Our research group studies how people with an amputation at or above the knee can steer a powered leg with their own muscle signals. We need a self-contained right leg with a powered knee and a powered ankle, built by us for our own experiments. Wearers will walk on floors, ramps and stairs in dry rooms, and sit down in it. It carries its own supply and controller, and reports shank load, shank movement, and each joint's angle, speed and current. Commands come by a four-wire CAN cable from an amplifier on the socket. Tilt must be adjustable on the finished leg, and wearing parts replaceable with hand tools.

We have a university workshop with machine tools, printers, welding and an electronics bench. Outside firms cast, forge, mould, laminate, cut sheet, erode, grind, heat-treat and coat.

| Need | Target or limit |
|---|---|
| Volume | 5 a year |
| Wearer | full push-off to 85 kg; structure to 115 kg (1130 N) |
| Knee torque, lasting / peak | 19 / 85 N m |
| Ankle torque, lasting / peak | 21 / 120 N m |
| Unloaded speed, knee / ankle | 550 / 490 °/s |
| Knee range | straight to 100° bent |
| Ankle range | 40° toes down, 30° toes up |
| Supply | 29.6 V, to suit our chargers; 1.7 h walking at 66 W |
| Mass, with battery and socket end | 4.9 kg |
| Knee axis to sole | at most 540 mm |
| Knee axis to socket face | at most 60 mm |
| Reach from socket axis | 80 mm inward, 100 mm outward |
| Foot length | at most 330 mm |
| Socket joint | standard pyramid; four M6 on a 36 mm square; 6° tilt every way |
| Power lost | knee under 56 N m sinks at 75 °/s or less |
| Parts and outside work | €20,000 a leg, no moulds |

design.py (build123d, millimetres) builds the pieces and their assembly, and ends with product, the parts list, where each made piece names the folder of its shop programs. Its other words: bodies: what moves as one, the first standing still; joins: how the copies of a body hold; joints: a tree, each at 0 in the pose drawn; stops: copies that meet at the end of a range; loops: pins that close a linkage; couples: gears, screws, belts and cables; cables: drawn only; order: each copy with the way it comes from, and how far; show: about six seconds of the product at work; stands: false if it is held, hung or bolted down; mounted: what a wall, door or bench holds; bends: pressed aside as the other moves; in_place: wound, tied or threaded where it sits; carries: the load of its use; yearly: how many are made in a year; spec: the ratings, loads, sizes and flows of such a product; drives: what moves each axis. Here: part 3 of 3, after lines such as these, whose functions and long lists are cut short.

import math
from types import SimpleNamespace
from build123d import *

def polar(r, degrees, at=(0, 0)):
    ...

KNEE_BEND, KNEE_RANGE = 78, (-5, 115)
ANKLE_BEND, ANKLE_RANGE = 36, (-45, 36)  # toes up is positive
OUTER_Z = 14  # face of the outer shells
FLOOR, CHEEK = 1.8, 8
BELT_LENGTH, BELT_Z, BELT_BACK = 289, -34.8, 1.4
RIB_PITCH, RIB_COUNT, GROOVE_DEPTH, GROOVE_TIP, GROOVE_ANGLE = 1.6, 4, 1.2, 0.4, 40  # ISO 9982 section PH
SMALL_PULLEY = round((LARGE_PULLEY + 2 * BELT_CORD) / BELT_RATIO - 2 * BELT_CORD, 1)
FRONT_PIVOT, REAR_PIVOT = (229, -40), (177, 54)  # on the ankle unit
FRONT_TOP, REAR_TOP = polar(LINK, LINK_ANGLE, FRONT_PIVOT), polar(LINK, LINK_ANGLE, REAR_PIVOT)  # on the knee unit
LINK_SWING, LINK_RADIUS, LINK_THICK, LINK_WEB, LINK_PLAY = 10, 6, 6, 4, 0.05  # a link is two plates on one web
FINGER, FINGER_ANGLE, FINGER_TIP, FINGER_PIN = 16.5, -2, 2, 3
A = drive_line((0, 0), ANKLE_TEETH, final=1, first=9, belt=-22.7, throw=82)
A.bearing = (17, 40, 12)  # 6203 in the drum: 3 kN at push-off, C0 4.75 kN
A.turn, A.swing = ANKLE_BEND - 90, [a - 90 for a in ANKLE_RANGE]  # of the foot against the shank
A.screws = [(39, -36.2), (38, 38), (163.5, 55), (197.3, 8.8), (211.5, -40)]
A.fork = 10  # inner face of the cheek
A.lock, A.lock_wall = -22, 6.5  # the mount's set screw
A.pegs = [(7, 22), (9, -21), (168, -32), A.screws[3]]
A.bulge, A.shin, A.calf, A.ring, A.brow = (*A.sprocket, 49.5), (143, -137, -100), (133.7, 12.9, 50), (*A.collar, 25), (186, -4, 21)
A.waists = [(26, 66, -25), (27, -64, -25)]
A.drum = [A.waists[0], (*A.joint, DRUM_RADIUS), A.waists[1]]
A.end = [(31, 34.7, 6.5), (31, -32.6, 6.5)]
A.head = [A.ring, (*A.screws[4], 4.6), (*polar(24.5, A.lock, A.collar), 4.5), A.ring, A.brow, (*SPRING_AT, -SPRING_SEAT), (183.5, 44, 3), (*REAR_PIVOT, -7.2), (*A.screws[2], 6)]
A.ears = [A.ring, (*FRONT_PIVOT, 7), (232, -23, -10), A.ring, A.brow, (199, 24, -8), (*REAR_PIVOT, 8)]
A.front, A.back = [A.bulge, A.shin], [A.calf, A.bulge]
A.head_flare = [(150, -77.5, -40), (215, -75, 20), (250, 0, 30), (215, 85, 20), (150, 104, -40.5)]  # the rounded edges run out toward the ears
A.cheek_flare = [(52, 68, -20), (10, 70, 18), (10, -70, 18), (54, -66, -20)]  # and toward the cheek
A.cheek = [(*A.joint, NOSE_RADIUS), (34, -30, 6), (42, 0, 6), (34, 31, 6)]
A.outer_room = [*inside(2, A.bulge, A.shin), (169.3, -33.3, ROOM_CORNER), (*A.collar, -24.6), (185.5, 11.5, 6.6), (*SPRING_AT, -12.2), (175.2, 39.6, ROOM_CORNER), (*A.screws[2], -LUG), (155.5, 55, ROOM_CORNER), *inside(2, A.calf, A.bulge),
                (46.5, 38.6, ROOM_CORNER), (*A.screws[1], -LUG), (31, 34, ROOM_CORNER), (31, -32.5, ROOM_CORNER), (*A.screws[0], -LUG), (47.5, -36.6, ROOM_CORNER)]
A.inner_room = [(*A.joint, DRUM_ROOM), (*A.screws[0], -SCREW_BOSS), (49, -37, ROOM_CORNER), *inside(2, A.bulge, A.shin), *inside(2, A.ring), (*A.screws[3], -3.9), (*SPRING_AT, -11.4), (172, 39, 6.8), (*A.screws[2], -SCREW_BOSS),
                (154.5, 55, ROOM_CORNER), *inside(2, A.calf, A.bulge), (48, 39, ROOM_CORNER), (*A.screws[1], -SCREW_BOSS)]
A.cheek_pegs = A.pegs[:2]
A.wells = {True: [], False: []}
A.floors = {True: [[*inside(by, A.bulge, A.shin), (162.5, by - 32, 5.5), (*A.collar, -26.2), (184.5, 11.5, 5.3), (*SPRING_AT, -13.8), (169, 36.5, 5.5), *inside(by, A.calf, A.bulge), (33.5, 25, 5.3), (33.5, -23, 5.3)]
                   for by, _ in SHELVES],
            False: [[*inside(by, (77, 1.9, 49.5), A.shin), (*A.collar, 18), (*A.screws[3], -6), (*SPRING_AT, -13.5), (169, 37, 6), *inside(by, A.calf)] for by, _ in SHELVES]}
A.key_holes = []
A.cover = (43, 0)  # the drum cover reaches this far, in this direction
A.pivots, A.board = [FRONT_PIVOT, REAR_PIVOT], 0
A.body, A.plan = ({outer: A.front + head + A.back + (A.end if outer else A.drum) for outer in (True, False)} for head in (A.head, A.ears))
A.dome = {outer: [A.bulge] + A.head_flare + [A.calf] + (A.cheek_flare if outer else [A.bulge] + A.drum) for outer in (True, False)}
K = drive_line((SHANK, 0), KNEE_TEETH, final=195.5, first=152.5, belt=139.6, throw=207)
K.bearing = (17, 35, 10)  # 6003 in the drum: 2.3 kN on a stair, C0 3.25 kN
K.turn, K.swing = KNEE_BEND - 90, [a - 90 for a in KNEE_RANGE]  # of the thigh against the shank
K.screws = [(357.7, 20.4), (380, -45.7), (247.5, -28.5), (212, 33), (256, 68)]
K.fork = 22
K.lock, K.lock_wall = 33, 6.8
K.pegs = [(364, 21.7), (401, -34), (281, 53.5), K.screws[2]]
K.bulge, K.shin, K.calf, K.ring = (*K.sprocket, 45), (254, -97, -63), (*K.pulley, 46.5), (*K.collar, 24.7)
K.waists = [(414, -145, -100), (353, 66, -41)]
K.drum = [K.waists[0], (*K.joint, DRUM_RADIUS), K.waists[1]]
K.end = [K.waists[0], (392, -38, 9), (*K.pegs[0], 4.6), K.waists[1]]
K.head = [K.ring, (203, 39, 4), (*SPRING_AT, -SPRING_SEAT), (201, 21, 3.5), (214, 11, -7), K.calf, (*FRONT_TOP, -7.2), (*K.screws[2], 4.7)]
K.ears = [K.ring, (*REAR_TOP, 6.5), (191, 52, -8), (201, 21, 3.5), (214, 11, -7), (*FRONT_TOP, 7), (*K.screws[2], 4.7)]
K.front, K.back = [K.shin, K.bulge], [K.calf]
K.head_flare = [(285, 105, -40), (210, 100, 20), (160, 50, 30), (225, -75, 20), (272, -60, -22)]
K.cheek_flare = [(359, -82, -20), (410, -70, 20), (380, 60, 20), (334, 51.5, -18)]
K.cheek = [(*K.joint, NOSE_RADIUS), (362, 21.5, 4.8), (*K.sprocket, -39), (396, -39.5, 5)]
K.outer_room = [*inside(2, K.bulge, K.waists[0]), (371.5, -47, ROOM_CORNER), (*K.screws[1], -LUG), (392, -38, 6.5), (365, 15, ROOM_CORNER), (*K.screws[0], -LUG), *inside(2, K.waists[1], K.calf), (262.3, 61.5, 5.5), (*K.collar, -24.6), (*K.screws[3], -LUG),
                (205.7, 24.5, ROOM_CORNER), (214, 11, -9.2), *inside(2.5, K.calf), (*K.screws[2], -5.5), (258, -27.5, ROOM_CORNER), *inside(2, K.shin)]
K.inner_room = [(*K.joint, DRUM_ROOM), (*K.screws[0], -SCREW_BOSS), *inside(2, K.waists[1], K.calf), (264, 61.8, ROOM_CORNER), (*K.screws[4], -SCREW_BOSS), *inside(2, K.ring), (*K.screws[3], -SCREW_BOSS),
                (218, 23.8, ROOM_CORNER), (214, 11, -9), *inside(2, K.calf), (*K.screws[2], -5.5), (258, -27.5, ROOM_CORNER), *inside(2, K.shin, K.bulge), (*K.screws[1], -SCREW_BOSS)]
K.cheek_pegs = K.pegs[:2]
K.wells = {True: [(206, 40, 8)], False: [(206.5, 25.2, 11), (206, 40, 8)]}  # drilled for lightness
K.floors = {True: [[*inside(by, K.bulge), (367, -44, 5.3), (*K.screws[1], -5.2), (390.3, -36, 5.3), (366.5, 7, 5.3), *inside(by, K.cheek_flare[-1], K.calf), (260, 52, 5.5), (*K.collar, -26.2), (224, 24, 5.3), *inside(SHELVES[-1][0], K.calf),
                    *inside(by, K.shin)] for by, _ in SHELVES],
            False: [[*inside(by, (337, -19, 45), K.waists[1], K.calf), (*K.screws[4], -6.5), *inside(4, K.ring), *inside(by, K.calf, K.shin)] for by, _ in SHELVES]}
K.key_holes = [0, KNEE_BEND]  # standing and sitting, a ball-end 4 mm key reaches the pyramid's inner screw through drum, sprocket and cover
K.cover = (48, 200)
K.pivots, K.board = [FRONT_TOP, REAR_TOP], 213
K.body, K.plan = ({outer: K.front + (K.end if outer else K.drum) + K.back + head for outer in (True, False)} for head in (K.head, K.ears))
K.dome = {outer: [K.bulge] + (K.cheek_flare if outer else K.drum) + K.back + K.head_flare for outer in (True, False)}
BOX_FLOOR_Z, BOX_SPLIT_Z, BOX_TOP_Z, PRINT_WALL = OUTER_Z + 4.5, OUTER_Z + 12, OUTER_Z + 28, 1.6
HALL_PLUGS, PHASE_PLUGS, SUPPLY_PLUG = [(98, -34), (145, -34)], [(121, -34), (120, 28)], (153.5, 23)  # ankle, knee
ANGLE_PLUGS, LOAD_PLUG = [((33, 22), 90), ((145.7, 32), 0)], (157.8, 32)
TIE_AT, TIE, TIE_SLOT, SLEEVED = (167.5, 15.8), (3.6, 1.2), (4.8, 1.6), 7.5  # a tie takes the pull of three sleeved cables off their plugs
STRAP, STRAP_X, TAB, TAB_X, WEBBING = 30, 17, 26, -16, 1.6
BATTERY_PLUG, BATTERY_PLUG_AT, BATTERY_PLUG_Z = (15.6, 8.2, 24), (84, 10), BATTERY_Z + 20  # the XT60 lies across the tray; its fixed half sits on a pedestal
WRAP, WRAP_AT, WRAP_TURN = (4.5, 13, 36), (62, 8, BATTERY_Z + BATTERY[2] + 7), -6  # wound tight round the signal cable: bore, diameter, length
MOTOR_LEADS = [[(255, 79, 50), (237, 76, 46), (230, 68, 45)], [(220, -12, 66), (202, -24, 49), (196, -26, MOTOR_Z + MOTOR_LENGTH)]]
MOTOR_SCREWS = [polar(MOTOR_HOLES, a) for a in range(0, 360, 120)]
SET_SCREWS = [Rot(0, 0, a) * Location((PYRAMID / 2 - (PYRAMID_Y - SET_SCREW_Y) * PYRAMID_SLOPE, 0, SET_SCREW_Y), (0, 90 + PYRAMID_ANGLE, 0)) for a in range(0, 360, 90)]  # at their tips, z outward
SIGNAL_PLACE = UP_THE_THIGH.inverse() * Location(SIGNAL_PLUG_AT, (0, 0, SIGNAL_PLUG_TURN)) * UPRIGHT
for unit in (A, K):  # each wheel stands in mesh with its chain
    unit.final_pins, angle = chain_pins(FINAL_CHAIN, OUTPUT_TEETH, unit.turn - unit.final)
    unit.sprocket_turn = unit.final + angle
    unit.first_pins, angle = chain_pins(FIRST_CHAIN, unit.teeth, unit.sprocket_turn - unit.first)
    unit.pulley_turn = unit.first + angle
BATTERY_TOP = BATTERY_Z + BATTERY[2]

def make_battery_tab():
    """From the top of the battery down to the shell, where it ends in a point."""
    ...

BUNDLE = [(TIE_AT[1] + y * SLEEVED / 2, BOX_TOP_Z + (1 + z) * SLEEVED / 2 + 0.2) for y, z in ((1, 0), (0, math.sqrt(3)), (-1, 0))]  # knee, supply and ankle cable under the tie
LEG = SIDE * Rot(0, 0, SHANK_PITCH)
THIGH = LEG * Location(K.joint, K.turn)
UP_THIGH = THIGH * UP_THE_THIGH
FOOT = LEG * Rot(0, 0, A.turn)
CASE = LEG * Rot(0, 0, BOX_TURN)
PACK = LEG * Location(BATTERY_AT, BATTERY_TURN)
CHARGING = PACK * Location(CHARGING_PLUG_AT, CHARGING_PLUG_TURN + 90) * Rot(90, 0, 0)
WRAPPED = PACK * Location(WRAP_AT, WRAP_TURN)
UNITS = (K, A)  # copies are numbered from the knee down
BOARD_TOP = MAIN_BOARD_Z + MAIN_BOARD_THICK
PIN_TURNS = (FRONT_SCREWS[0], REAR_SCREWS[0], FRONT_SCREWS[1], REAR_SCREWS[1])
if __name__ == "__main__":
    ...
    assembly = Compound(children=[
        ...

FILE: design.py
        PACK * Pos(TAB_X, 0, 0) * make_battery_tab(),  # Battery tab-1
    ])


# ---------------------------------------------------------------- Product


def spot(point, frame=LEG):
    return [round(v, 3) for v in (frame * Pos(*point)).position]


def way(x, y, z=0, frame=LEG):
    return [round(v, 4) for v in ((frame * Pos(x, y, z)).position - frame.position).normalized()]


def each(name, *numbers):
    return [f"{name}-{n}" for n in numbers]


def run(name, first, count):
    return each(name, *range(first, first + count))


def put(copies, source, travel):
    return {"put": [copies] if isinstance(copies, str) else copies, "from": source, "travel": travel}


def bearing(name, n):
    return [f"{name} bearing outer ring-{n}", f"{name} bearing inner ring-{n}"]


def hinge(name, on, moves, place, axis, **more):
    return {"name": name, "type": "hinge", "on": on, "moves": moves, "at": spot((*place, 0)), "axis": axis, **more}


def cable(d, finish, *points):
    """points: (body, place); the cable runs smoothly through them."""
    places = [Vector(p) for _, p in points]
    legs = [(q - p).normalized() for p, q in zip(places, places[1:])]
    ways = [before + after for before, after in zip(legs[:1] + legs, legs + legs[-1:])]
    return {"d": d, "finish": finish, "through": [[body, p, [round(v, 3) for v in w.normalized()]] for (body, p), w in zip(points, ways)]}


def on(body, *points, frame=LEG):
    return [(body, spot(p, frame)) for p in points]


def tied(k):
    return [(TIE_AT[0] + side * TIE[0], *BUNDLE[k]) for side in (-1, 1)]


def plug_lead(end, straight):
    """A lead leaves this end of the battery plug along its axis."""
    return [(BATTERY_PLUG_AT[0], BATTERY_PLUG_AT[1] + end + y, BATTERY_PLUG_Z + BATTERY_PLUG[1] / 2) for y in (0, straight)]


OUTSIDE, INSIDE = way(0, 0, 1), way(0, 0, -1)
UPPER, LOWER = "upper shank", "lower shank"
K.name, K.n, K.body_name, K.output, K.bracket = "Knee", 1, UPPER, "thigh", "Knee bracket-1"
A.name, A.n, A.body_name, A.output, A.bracket = "Ankle", 2, LOWER, "foot", "Foot bracket-1"
K.drum_bearing, A.drum_bearing = bearing("Drum", 1), bearing("Ankle drum", 1)


def turning_with_joint(u):
    n = u.n
    return [u.bracket, f"{u.name} shaft-1", *run("Stop pin", 2 * n - 1, 2), u.drum_bearing[1], *(f"{name}-{n}" for name in ("Output sprocket", "Magnet holder", "Angle magnet", "Hub set screw", "Joint bearing inner ring"))]

def fixed_in_unit(u):
    n = u.n
    pairs = ["Pulley bearing outer ring", "Small eccentric", "Board spacer", "Sensor screw"]
    return [*(f"{u.name} {name}-1" for name in ("inner shell", "outer shell", "drum cover", "final chain", "first chain")), *(c for name in pairs for c in run(name, 2 * n - 1, 2)),
            *(f"{name}-{n}" for name in ("Large eccentric", "Pinion eccentric", "Ribbed belt", "Motor mount", "Motor", "Angle board", "Thrust washer")), f"Set screw-{n + 4}",
            *(f"{name} bearing outer ring-{n}" for name in ("Joint", "Sprocket", "Pinion")), u.drum_bearing[0], *run("Stop pad", 4 * n - 3, 4),
            *run("Shell screw", 5 * n - 4, 5), *run("Eccentric screw", 8 * n - 7, 8), *run("Motor screw", 3 * n - 2, 3), *run("Link bush", 4 * n - 3, 4)]


def drive_bodies(u):
    n, name = u.n, u.name.lower()
    return {f"{name} sprocket shaft": [f"Sprocket shaft-{n}", f"{u.name} chain wheel-1", f"Sprocket bearing inner ring-{n}", f"Pinion bearing needles-{n}"],
            f"{name} pulley shaft": [f"Pulley shaft-{n}", f"Large pulley-{n}", f"Set screw-{n + 2}", *run("Pulley bearing inner ring", 2 * n - 1, 2)],
            f"{name} rotor": [f"Motor rotor-{n}", f"Motor pulley-{n}", f"Set screw-{n}"]}


def drive_joints(u):
    return [hinge(body, u.body_name, body, place, OUTSIDE) for body, place in zip(drive_bodies(u), (u.sprocket, u.pulley, u.motor))]


def drive_couples(u):
    n, (sprocket, pulley, rotor) = u.n, drive_bodies(u)
    return [{"follows": sprocket, "drive": u.name.lower(), "between": [f"Sprocket shaft-{n}", f"Output sprocket-{n}"], "belt": f"{u.name} final chain-1"},
            {"follows": pulley, "drive": sprocket, "between": [f"Pulley shaft-{n}", f"{u.name} chain wheel-1"], "belt": f"{u.name} first chain-1"},
            {"follows": rotor, "drive": pulley, "between": [f"Motor pulley-{n}", f"Large pulley-{n}"], "belt": f"Ribbed belt-{n}"}]


def unit_joins(u):
    """Every ball bearing is pressed on its shaft; only the cheek's is pressed into its seat as well."""
    n, shaft, pinion = u.n, f"{u.name} shaft-1", f"Sprocket shaft-{u.n}"
    pressed = [(f"Joint bearing inner ring-{n}", shaft), (u.drum_bearing[1], shaft), (f"Output sprocket-{n}", shaft), (f"Sprocket bearing inner ring-{n}", pinion), (f"{u.name} chain wheel-1", pinion),
               (f"Joint bearing outer ring-{n}", f"{u.name} outer shell-1"), (f"Pinion bearing outer ring-{n}", f"Pinion eccentric-{n}"), *((pin, f"Output sprocket-{n}") for pin in run("Stop pin", 2 * n - 1, 2))]
    for side, shell in enumerate((f"{u.name} inner shell-1", f"{u.name} outer shell-1")):
        pressed.append((f"Pulley bearing inner ring-{2 * n - 1 + side}", f"Pulley shaft-{n}"))
        pressed += [(bush, shell) for bush in each("Link bush", 4 * n - 3 + side, 4 * n - 1 + side)]
        pressed += [(pin, shell) for pin in run("Finger stop", 2 * side + 1, 2) if u is K]
    glued = [(f"Magnet holder-{n}", shaft), (f"Angle magnet-{n}", f"Magnet holder-{n}"), *((pad, f"{u.name} inner shell-1") for pad in run("Stop pad", 4 * n - 3, 4))]
    return [[*pair, "press"] for pair in pressed] + [[*pair, "glue"] for pair in glued]


def unit_steps(u):
    """The drive is laid into the inner shell, the cups draw its loops taut, and the outer shell closes over it."""
    n, name = u.n, u.name.lower()

    def radial(angle):
        return way(*polar(1, angle))

    def wound(loop):
        return {"put": [loop], "in_place": "wound"}  # an endless loop, laid slack over its wheels and tensioned later

    def group(title, *steps):
        return {"group": f"{name} {title}", "steps": list(steps)}

    def eccentrics(side):
        cups, source = [(f"@{name} pinion cup", f"Large eccentric-{n}")[side], f"Small eccentric-{2 * n - 1 + side}"], (INSIDE, OUTSIDE)[side]
        return [*(put(cup, source, 45) for cup in cups), put(run("Eccentric screw", 8 * n - 7 + 4 * side, 4), source, 45)]

    def bushes(side):
        return [put(each("Link bush", 4 * n - 3 + side, 4 * n - 1 + side), (OUTSIDE, INSIDE)[side], 45)] + [put(run("Finger stop", 2 * side + 1, 2), (INSIDE, OUTSIDE)[side], 15)] * (u is K)

    bracket = [group("bracket", {"put": [u.bracket]}, put("Socket adapter-1", way(0, 1, 0, THIGH), 20), *(put(f"Pyramid set screw-{k + 1}", way(0, 0, 1, UP_THIGH * place), 20) for k, place in enumerate(SET_SCREWS))),
               put("@knee bracket", OUTSIDE, 70)] if u is K else [put(u.bracket, OUTSIDE, 60)]
    return [
        {"put": [f"{u.name} inner shell-1"]}, *bushes(0), put(run("Stop pad", 4 * n - 3, 4), OUTSIDE, 30),
        group("pulley set", {"put": [f"Pulley shaft-{n}"]}, put(f"Large pulley-{n}", INSIDE, 30), put(f"Set screw-{n + 2}", radial(u.pulley_turn), 45),
              put(bearing("Pulley", 2 * n - 1), INSIDE, 12), put(bearing("Pulley", 2 * n), OUTSIDE, 12)), put(f"@{name} pulley set", OUTSIDE, 40),
        group("output set", {"put": [f"{u.name} shaft-1"]}, put(f"Output sprocket-{n}", INSIDE, 30), put(run("Stop pin", 2 * n - 1, 2), INSIDE, 25), put(u.drum_bearing, INSIDE, 15),
              put(f"Magnet holder-{n}", OUTSIDE, 10), put(f"Angle magnet-{n}", OUTSIDE, 10)),
        group("sprocket set", {"put": [f"Sprocket shaft-{n}"]}, put(f"{u.name} chain wheel-1", OUTSIDE, 30), put(bearing("Sprocket", n), OUTSIDE, 15)),
        # The drum has no room to lift the final chain over the teeth, so it goes on first, from the inner side.
        group("final stage", {"put": [f"@{name} output set"]}, put(f"{u.name} drum cover-1", OUTSIDE, 70), put(f"@{name} sprocket set", OUTSIDE, 70), wound(f"{u.name} final chain-1")),
        put(f"@{name} final stage", OUTSIDE, 70),
        group("motor set", {"put": [f"Motor mount-{n}"]}, put([f"Motor-{n}", f"Motor rotor-{n}"] + ["Motor end cap-1"] * (u is K), OUTSIDE, 85), put(run("Motor screw", 3 * n - 2, 3), INSIDE, 25),
              put(f"Motor pulley-{n}", INSIDE, 20), put(f"Set screw-{n}", radial(0), 25)), put(f"@{name} motor set", OUTSIDE, 70),
        wound(f"Ribbed belt-{n}"), wound(f"{u.name} first chain-1"),
        group("pinion cup", {"put": [f"Pinion eccentric-{n}"]}, put(f"Thrust washer-{n}", OUTSIDE, 15), put([f"Pinion bearing outer ring-{n}", f"Pinion bearing needles-{n}"], OUTSIDE, 15)), *eccentrics(0),
        *bracket, put(f"Hub set screw-{n}", radial(u.turn + (-90 if u is K else 90)), 15),
        group("outer shell", {"put": [f"{u.name} outer shell-1"]}, *bushes(1), put(bearing("Joint", n), INSIDE, 50)), put(f"@{name} outer shell", OUTSIDE, 80),
        put(run("Shell screw", 5 * n - 4, 5), INSIDE, 35), *eccentrics(1), put(f"Set screw-{n + 4}", radial(u.lock), 25),
        put(run("Board spacer", 2 * n - 1, 2), OUTSIDE, 10), put(f"Angle board-{n}", OUTSIDE, 10), put(run("Sensor screw", 2 * n - 1, 2), OUTSIDE, 12),
    ]


def pin_steps(*numbers):
    return [put(each("Link pin", *numbers), OUTSIDE, 70), *(put(f"Pin set screw-{n}", way(*polar(1, PIN_TURNS[n - 1])), 10) for n in numbers)]


def made(name, material, finish, **more):
    return {name: {"folder": name.lower().replace(" ", "_"), "material": material, "finish": finish, **more}}


def bought(name, title, material, finish, grams, **more):
    return {name: {"bought": title, "material": material, "finish": finish, "grams": grams, **more}}


ALLOY, STEEL, SATIN, BLACK = "aluminium 7075-T6", "alloy steel 42CrMo4", "#b9babf aluminium", "#1d1d21 plastic"
MOTOR_NAME = "brushless motor 30 x 64, four-pole, 200 W, 30 V, 16500 rpm, 0.12 N m, peak 0.7 N m, with Hall sensors and winding thermistor"
NEEDLE_NAME = "drawn cup needle bearing HK1010, 10 x 14 x 10"
SOLDERED = [*each("Hall plug", 1, 2), *each("Phase plug", 1, 2), *each("Angle plug", 1, 2), "Supply plug-1", "Load plug-1", "Signal socket-1", "Green lamp-1", "Yellow lamp-1", "Red lamp-1"]
UP, DOWN, THIGH_UP = way(0, 1, 0, FOOT), way(0, -1, 0, FOOT), way(0, 1, 0, THIGH)
SLEEVE_BLACK, OVER_BOX, OVER_PACK = "black fabric", BOX_TOP_Z + 4, BATTERY_TOP + 4

product = {
    "name": "Powered knee and ankle prosthesis",
    "yearly": 5,
    "pieces": {k: v for entry in [
        *(made(name, ALLOY, SATIN) for name in ("Knee inner shell", "Knee outer shell", "Ankle inner shell", "Ankle outer shell", "Large eccentric", "Pinion eccentric", "Small eccentric", "Front link", "Rear link")),
        *(made(name, ALLOY, "aluminium") for name in ("Foot bracket", "Large pulley", "Motor mount", "Magnet holder")),
        *(made(name, "aluminium 5052-H32", SATIN) for name in ("Knee drum cover", "Ankle drum cover", "Socket plate")),
        made("Output sprocket", ALLOY, "aluminium"),
        *(made(name, STEEL, "blackened steel") for name in ("Pulley shaft", "Knee chain wheel", "Ankle chain wheel", "Knee shaft", "Ankle shaft")),
        made("Sprocket shaft", "case-hardening steel 16MnCr5", "ground steel"),
        made("Knee bracket", STEEL, "nickel"),
        made("Motor pulley", "stainless steel 303", "stainless steel"),
        made("Link pin", "hardened shaft steel", "ground steel"),
        made("Link bush", "phosphor bronze", "bronze"),
        made("Socket adapter", "stainless steel 420", "polished stainless steel"),
        made("Load spring", "TPU", "#70788a rubber"),  # cast polyurethane of 70 Shore A
        made("Stop pad", "TPU", "black rubber"),  # 60 Shore D: a pair takes 5 J before the pins meet metal
        made("Foot plate", ALLOY, "#c9c0ae aluminium"),
        *(made(name, "foam", "#1f1c1d rubber") for name in ("Midsole", "Heel pad", "Toe pad")),
        made("Outsole", "rubber NR", "black rubber"),
        *(made(name, "PA12", BLACK) for name in ("Socket end", "Box base", "Box cover", "Battery tray")),
        *(made(name, "FR4", "#1f4a34 plastic") for name in ("Main board", "Angle board", "Load board")),
        *({f"{name} bearing {ring} ring": {"bought": f"BEARING {size}"}} for name, size in (("Joint", 6903), ("Drum", 6003), ("Ankle drum", 6203), ("Sprocket", 6000), ("Pulley", 607)) for ring in ("outer", "inner")),
        bought("Pinion bearing outer ring", NEEDLE_NAME, "case-hardened sheet steel", "bright steel", 2.25),
        bought("Pinion bearing needles", NEEDLE_NAME, "bearing steel 100Cr6 needles in a steel cage", "bright steel", 1.84),
        # Every screw that goes into metal is set with medium thread lock.
        *({name: {"bought": size, "finish": "blackened steel"}} for name, size in (
            ("Shell screw", "ISO4762 M3x12"), ("Box cover screw", "ISO4762 M3x12"), ("Eccentric screw", "ISO7380 M3x8"), ("Main board screw", "ISO7380 M3x6"), ("Tray screw", "ISO7380 M3x12"),
            ("Motor screw", "ISO10642 M3x8"), ("Box base screw", "ISO10642 M3x12"), ("Socket screw", "ISO7380 M6x16"), ("Foot bolt", "ISO7380 M6x20"),
            ("Set screw", "ISO4026 M4x6"), ("Pin set screw", "ISO4026 M3x4"), ("Hub set screw", "ISO4026 M5x6"), ("Pyramid set screw", "ISO4026 M8x14"))),
        *({name: {"bought": size}} for name, size in (("Sensor screw", "ISO4762 M2x6"), ("Insert", "INSERT M3x4"), ("Thrust washer", "NYLON M5"), ("Angle magnet", "MAGNET 6x3"), ("Load magnet", "MAGNET 4x2"))),  # the angle magnet's poles lie across its diameter
        bought("Stop pin", "hardened dowel pin 8 m6 x 20, steel, ISO 8734", "hardened steel, 60 HRC", "ground steel", 7.89),
        bought("Finger stop", "hardened dowel pin 3 m6 x 10, steel, ISO 8734", "hardened steel, 60 HRC", "ground steel", 0.55),
        bought("Cable tie", "cable tie 3.6 x 140, nylon, 180 N", "PA6", BLACK, 0.4, flexible=True),
        bought("Sleeve tie", "cable tie 2.5 x 100, nylon, 80 N", "PA6", BLACK, 0.2, flexible=True),
        bought("Cable wrap", "hook-and-loop cable wrap 36 x 80", "fabric", "#1b1a1c fabric", 1.5, flexible=True),
        bought("Charging plug", "cable socket XT30, 2 poles, 15 A", "PA6", BLACK, 1.2),
        bought("Socket sleeve", "aluminium round spacer M6 x 8, plain, outside 10", "aluminium", "aluminium", 1),
        bought("Board spacer", "round spacer 4 x 2.2 x 2", "brass", "nickel", 0.15),
        bought("Motor", MOTOR_NAME, "steel", "stainless steel", 250, threads=[{"male": False, "d": 3, "pitch": 0.5, "from": [x, y, 0], "to": [x, y, 6]} for x, y in MOTOR_SCREWS]),
        bought("Motor rotor", MOTOR_NAME, "steel", "ground steel", 50),
        bought("Motor end cap", MOTOR_NAME, "PA6", BLACK, 4),
        *(bought(f"{u.name} final chain", "roller chain 25H-4, pitch 6.35, heavy, four strands, 48 links, riveted endless", "steel", "grey steel", 202) for u in UNITS),
        *(bought(f"{u.name} first chain", "two roller chains 15H, pitch 4.7625, heavy, 62 links each, riveted endless, matched in length", "steel", "grey steel", 60) for u in UNITS),
        bought("Ribbed belt", f"V-ribbed belt {RIB_COUNT} PH {BELT_LENGTH}, approved for an {SMALL_PULLEY} mm pulley", "rubber", "black rubber", 5, flexible=True),
        bought("Battery", "lithium polymer battery 8S, 29.6 V, 4 Ah, 118 Wh, with protection board and thermistor", "aluminium foil", "#e2e2e6 plastic", 620),
        bought("Battery strap", "hook-and-loop strap 30 x 300", "fabric", "#0f0c0e fabric", 6, flexible=True),
        bought("Battery tab", "self-adhesive hook-and-loop tab 26 x 110", "fabric", "#26262b fabric", 3, flexible=True),
        # Each of the next six is a plug and its socket, drawn mated as one piece; the plug pulls out
        bought("Battery plug", "battery plug XT60, 60 A, with socket", "PA6", "#b8322c plastic", 7),
        bought("Supply plug", "board plug XT60, 60 A, with socket", "PA6", BLACK, 7),
        bought("Phase plug", "board plug MR60, 3 poles, 60 A peak, 30 A lasting, with socket", "PA6", BLACK, 9),
        bought("Hall plug", "header JST XH, 6 poles, with plug", "PA6", "#e9e2cf plastic", 1.2),
        bought("Angle plug", "header JST PH, 6 poles, with plug", "PA6", "#e9e2cf plastic", 0.7),
        bought("Load plug", "header JST PH, 3 poles, with plug", "PA6", "#e9e2cf plastic", 0.4),
        bought("Signal socket", "push-pull board socket 15 mm, 4 poles", "brass", "nickel", 11),
        bought("Elbow plug", "push-pull elbow plug, 4 poles", "brass", BLACK, 9),
        bought("Signal plug", "push-pull cable coupling 9 mm, 4 poles", "brass", BLACK, 12),
        bought("Signal plug collar", "push-pull cable coupling 9 mm, 4 poles", "brass", "nickel", 1.2),
        bought("Green lamp", "LED 5 mm green, on a spacer", "epoxy", "#3fe8a0 plastic", 0.4),
        bought("Yellow lamp", "LED 3 mm yellow, on a spacer", "epoxy", "#e8dc3a plastic", 0.2),
        bought("Red lamp", "LED 3 mm red, on a spacer", "epoxy", "#f02030 plastic", 0.2),
    ] for k, v in entry.items()},
    "bodies": {
        "thigh": ["Socket end-1", "Socket plate-1", "Socket adapter-1", *run("Socket screw", 1, 4), *run("Socket sleeve", 1, 4), *run("Pyramid set screw", 1, 4), "Signal plug-1", "Signal plug collar-1", *turning_with_joint(K)],
        UPPER: [*fixed_in_unit(K), *run("Finger stop", 1, 4), "Motor end cap-1", "Load spring-1", "Load magnet-1", "Battery tray-1", *run("Tray screw", 1, 3), "Battery-1", "Battery plug-1", "Battery strap-1", "Battery tab-1",
                "Charging plug-1", "Cable wrap-1", "Sleeve tie-1"],
        "front links": ["Front link-1", *each("Link pin", 1, 3), *each("Pin set screw", 1, 3)],
        "rear links": ["Rear link-1", *each("Link pin", 2, 4), *each("Pin set screw", 2, 4)],
        LOWER: [*fixed_in_unit(A), "Load board-1", *each("Board spacer", 5, 6), *each("Sensor screw", 5, 6), "Box base-1", "Box cover-1", *run("Box base screw", 1, 4), *run("Insert", 1, 9), *run("Box cover screw", 1, 4),
                "Main board-1", *run("Main board screw", 1, 5), *SOLDERED, "Elbow plug-1", "Cable tie-1", "Sleeve tie-2"],
        "foot": [*turning_with_joint(A), "Foot plate-1", *run("Foot bolt", 1, 4), "Midsole-1", "Outsole-1", "Heel pad-1", "Toe pad-1"],
        **drive_bodies(K), **drive_bodies(A),
    },
    "joins": [
        *unit_joins(K), *unit_joins(A),
        *([sleeve, "Socket end-1", "glue"] for sleeve in run("Socket sleeve", 1, 4)),
        ["Load magnet-1", "Knee outer shell-1", "glue"],
        ["Midsole-1", "Foot plate-1", "glue"], ["Outsole-1", "Midsole-1", "glue"], ["Heel pad-1", "Midsole-1", "glue"], ["Toe pad-1", "Midsole-1", "glue"],
        *([insert, "Box base-1", "press"] for insert in run("Insert", 1, 9)),  # knurled, and melted in
        *([part, "Main board-1", "solder"] for part in SOLDERED),
        ["Elbow plug-1", "Signal socket-1", "press"],  # a push-pull latch
        ["Signal plug-1", "Socket end-1", "glue"], ["Battery plug-1", "Battery tray-1", "glue"],  # only their socket halves are bonded
        ["Cable tie-1", "Box cover-1", "tie"], ["Battery strap-1", "Battery tray-1", "tie"],
        ["Battery tab-1", "Battery-1", "glue"], ["Battery tab-1", "Knee outer shell-1", "glue"],  # it peels off two stuck-on loop patches
    ],
    "joints": [
        hinge("knee", "thigh", UPPER, K.joint, INSIDE, range=[a - KNEE_BEND for a in KNEE_RANGE]),
        hinge("load cell", UPPER, "rear links", REAR_TOP, OUTSIDE, range=[0, LINK_SWING], holds_by="load"),
        hinge("rear lower pin", "rear links", LOWER, REAR_PIVOT, OUTSIDE),
        hinge("front upper pin", UPPER, "front links", FRONT_TOP, OUTSIDE),
        hinge("ankle", LOWER, "foot", A.joint, OUTSIDE, range=[a - ANKLE_BEND for a in ANKLE_RANGE]),
        *drive_joints(K), *drive_joints(A),
    ],
    "loops": [{"between": ["front links", LOWER], "at": spot((*FRONT_PIVOT, 0)), "axis": OUTSIDE}],
    # Knee and ankle meet their pads half a degree past these ranges, and metal six degrees further on.
    "stops": [{"joint": "load cell", "at": 0, "between": ["Rear link-1", "Finger stop-3"]}, {"joint": "load cell", "at": LINK_SWING, "between": ["Rear link-1", "Finger stop-4"]}],
    "bends": [["Load spring-1", "Ankle outer shell-1"], ["Load spring-1", "Ankle inner shell-1"]],
    "couples": [*drive_couples(K), *drive_couples(A)],
    "drives": [{"joint": "knee", "by": ["Motor-1", "Motor rotor-1"], "rated": 19, "peak": 85, "speed": 550, "brake": False},
               {"joint": "ankle", "by": ["Motor-2", "Motor rotor-2"], "rated": 21, "peak": 120, "speed": 490, "brake": False}],
    # Rails: battery 29.6 V, 30 A through the fuse on the main board, to both bridges; 12 V, 0.3 A for the gate drivers; 5 V, 0.6 A for comparators, Hall sensors, the muscle amplifier and the 3.3 V, 0.3 A of logic, sensors and sounder.
    # Each supply that leaves the board is limited to 0.1 A. Knee motor: bridge 1. Ankle motor: bridge 2. A phase carries 7 A lasting, and at the ankle 40 A for the moment of push-off; it trips at 50 A.
    # Hall sensors and winding thermistor: the motor's Hall plug. Both angle boards: SPI. Load board: an analogue input. Muscle amplifier on the socket: CAN, by the signal cable.
    # There is no brake; pulling the red battery plug stops the drives. Then, and at any trip, the board shorts the windings: under 56 N m the knee yields at about 60 degrees a second.
    "cables": [
        cable(SLEEVED, SLEEVE_BLACK, *on(LOWER, (*PHASE_PLUGS[1], BOARD_TOP + 14), (126, 26, OVER_BOX + 1), (142, 20, OVER_BOX + 1), *tied(0), frame=CASE), *on(UPPER, (215, 42, 58), (250, 48, 72), (271, 63, 62), *MOTOR_LEADS[0])),
        cable(SLEEVED, SLEEVE_BLACK, *on(LOWER, (*PHASE_PLUGS[0], BOARD_TOP + 14), (121, -29, OVER_BOX + 1), (126, -3, OVER_BOX + 2), (146, 10, OVER_BOX + 1.5), *tied(2), frame=CASE),
              *on(LOWER, (200, 35, 60), (236, 37, 76), (253, 25, 80), (243, 6, 79), *MOTOR_LEADS[1])),
        cable(SLEEVED, SLEEVE_BLACK, *on(LOWER, (*SUPPLY_PLUG, BOARD_TOP + 16), (157, 20, OVER_BOX + 4), *tied(1), frame=CASE), *on(LOWER, (196, 46, 64)), *on(UPPER, (221, 20, OVER_PACK + 2)),
              *on(UPPER, (-50, -21, OVER_PACK), (-18, -17, OVER_PACK), (7, -10, OVER_PACK), (40, 3, OVER_PACK), (53, 15, OVER_PACK), (69, 30, 62), (81, 32, 50), *plug_lead(0, 10)[::-1], frame=PACK)),
        cable(5, "red rubber", *on(UPPER, (64, -22, BATTERY_TOP - 4), (73, -24, BATTERY_TOP - 6), (82, -25, 51), *plug_lead(-BATTERY_PLUG[2], -5)[::-1], frame=PACK)),
        cable(7, SLEEVE_BLACK, *on(UPPER, (64, 0, BATTERY_TOP - 5), (78, -3, BATTERY_TOP - 3), (92, -6, 59), frame=PACK), *on(UPPER, (0, 0, -4), (0, 0, 0), frame=CHARGING)),
        cable(5, "black rubber", *on(LOWER, (73, 22, BOX_TOP_Z + 6), (100, 23, BOX_TOP_Z + 8), (140, 32, BOX_TOP_Z + 15), frame=CASE), *on(LOWER, (190, 53, 70)), *on(UPPER, (235, 49, 74)),
              *on(UPPER, (-40, 20, OVER_PACK + 1), (0, 14, OVER_PACK + 1), (40, 11, OVER_PACK), frame=PACK), *on(UPPER, *((x, 0, 0) for x in (-5, 0, WRAP[2], WRAP[2] + 3)), frame=WRAPPED), *on(UPPER, (400, -42, 60), (420, -23, 44)),
              *on("thigh", (0, 0, -34), (0, 0, -24), frame=UP_THIGH * SIGNAL_PLACE)),
        cable(3, "black rubber", *on(LOWER, (*ANGLE_PLUGS[1][0], BOARD_TOP + 9), (149, 32, OVER_BOX), frame=CASE), *on(LOWER, (190, 49, 52)), *on(UPPER, (232, 36, OVER_PACK)),
              *on(UPPER, (-30, 8, OVER_PACK + 1), (20, 18, OVER_PACK - 1.5), (62, 21, OVER_PACK - 1), frame=PACK), *on(UPPER, (374, -17, 52), (387, -14, 39), (398, -8, K.fork + CHEEK + 5))),
        *(cable(1.6, colour, *on(LOWER, (33, 22 + k, BOARD_TOP + 9), (33 + k, 18, OVER_BOX - 2), (35 + k, 3, OVER_BOX - 1), (26 + k, -10, OVER_BOX - 2), (15, -7 + k, 40), (12, -2 + k, A.fork + CHEEK + 5), frame=CASE))
          for k, colour in ((-2, "white plastic"), (0, "#7a3a22 plastic"), (2, "#3b3f8c plastic"))),
        cable(2, "black plastic", *on(LOWER, (*LOAD_PLUG, BOARD_TOP + 9), (160, 30, OVER_BOX), (176, 8, OVER_BOX - 2), frame=CASE), *on(LOWER, (200, 14, 32), (199, 21, OUTER_Z + 7))),
        cable(3, "red plastic", *on(LOWER, (*HALL_PLUGS[0], BOARD_TOP + 12), (100, -31, OVER_BOX - 1), (108, -16, OVER_BOX), (122, -4, OVER_BOX + 2), frame=CASE)),
        cable(3, "black plastic", *on(LOWER, (*HALL_PLUGS[1], BOARD_TOP + 12), (141, -32, OVER_BOX - 1), (130, -18, OVER_BOX + 1), (132, 10, OVER_BOX + 8), (146, 22, OVER_BOX + 4), frame=CASE)),
    ],
    "order": [
        *unit_steps(K),
        put("Load magnet-1", OUTSIDE, 10), put("Load spring-1", way(-1, 0), 25),
        put("Front link-1", way(-0.3, -1), 30), put("Rear link-1", way(*polar(-1, FINGER_ANGLE)), 30), *pin_steps(1, 2),
        {"group": "ankle unit", "steps": unit_steps(A)}, put("@ankle unit", way(-1, 0), 70), *pin_steps(3, 4),
        put(each("Board spacer", 5, 6), OUTSIDE, 10), put("Load board-1", OUTSIDE, 35), put(each("Sensor screw", 5, 6), OUTSIDE, 12),
        put("Foot plate-1", DOWN, 30), put(run("Foot bolt", 1, 4), DOWN, 35), put("Midsole-1", DOWN, 40), put("Outsole-1", DOWN, 30),
        put("Heel pad-1", way(-1, 0.3, 0, FOOT), 60), put("Toe pad-1", UP, 25),
        {"group": "box base", "steps": [{"put": ["Box base-1"]}, put(run("Insert", 1, 9), OUTSIDE, 12)]}, put("@box base", OUTSIDE, 40), put(run("Box base screw", 1, 4), OUTSIDE, 25),
        {"group": "main board", "steps": [{"put": ["Main board-1"]}, put(SOLDERED, OUTSIDE, 25)]}, put("@main board", OUTSIDE, 30), put(run("Main board screw", 1, 5), OUTSIDE, 25),
        put("Box cover-1", OUTSIDE, 30), put(run("Box cover screw", 1, 4), OUTSIDE, 25), put("Elbow plug-1", OUTSIDE, 15), {"put": ["Cable tie-1"], "in_place": "tied"},
        put("Battery tray-1", OUTSIDE, 40), put(run("Tray screw", 1, 3), OUTSIDE, 25), put("Battery plug-1", OUTSIDE, 40), put("Battery-1", OUTSIDE, 45), put("Battery tab-1", OUTSIDE, 60),
        put("Charging plug-1", OUTSIDE, 30), {"put": ["Battery strap-1", "Cable wrap-1", *each("Sleeve tie", 1, 2)], "in_place": "tied"},
        put("Socket end-1", THIGH_UP, 30), put(run("Socket sleeve", 1, 4), THIGH_UP, 50), put("Socket plate-1", THIGH_UP, 50), put(run("Socket screw", 1, 4), THIGH_UP, 60), put(["Signal plug-1", "Signal plug collar-1"], way(0, 0, -1, UP_THIGH * SIGNAL_PLACE), 15),
    ],
    "show": [
        {"light": True, "seconds": 0.3},
        {"move": {"knee": 12, "ankle": -26, "load cell": 0}, "seconds": 0.7},
        {"move": {"knee": -73, "ankle": -58}, "seconds": 1.2},
        {"move": {"knee": -62, "ankle": -32, "load cell": 7}, "seconds": 0.7},
        {"move": {"knee": -70, "ankle": -22}, "seconds": 0.6},
        {"move": {"knee": -40, "ankle": -62, "load cell": 0}, "seconds": 0.7},
        {"move": {"knee": 25, "ankle": -30}, "seconds": 0.8},
        {"move": {"knee": 0, "ankle": 0, "load cell": 0}, "seconds": 1},
    ],
    "stands": False,
    "mounted": ["Socket end-1"],  # on the wearer's thigh
    "carries": [{"on": ["Outsole-1"], "newtons": 1130, "way": way(1, 0)}],
    "spec": {"grams": 4900,
             "volts": 29.6, "watts": 66, "run_hours": 1.7},
}
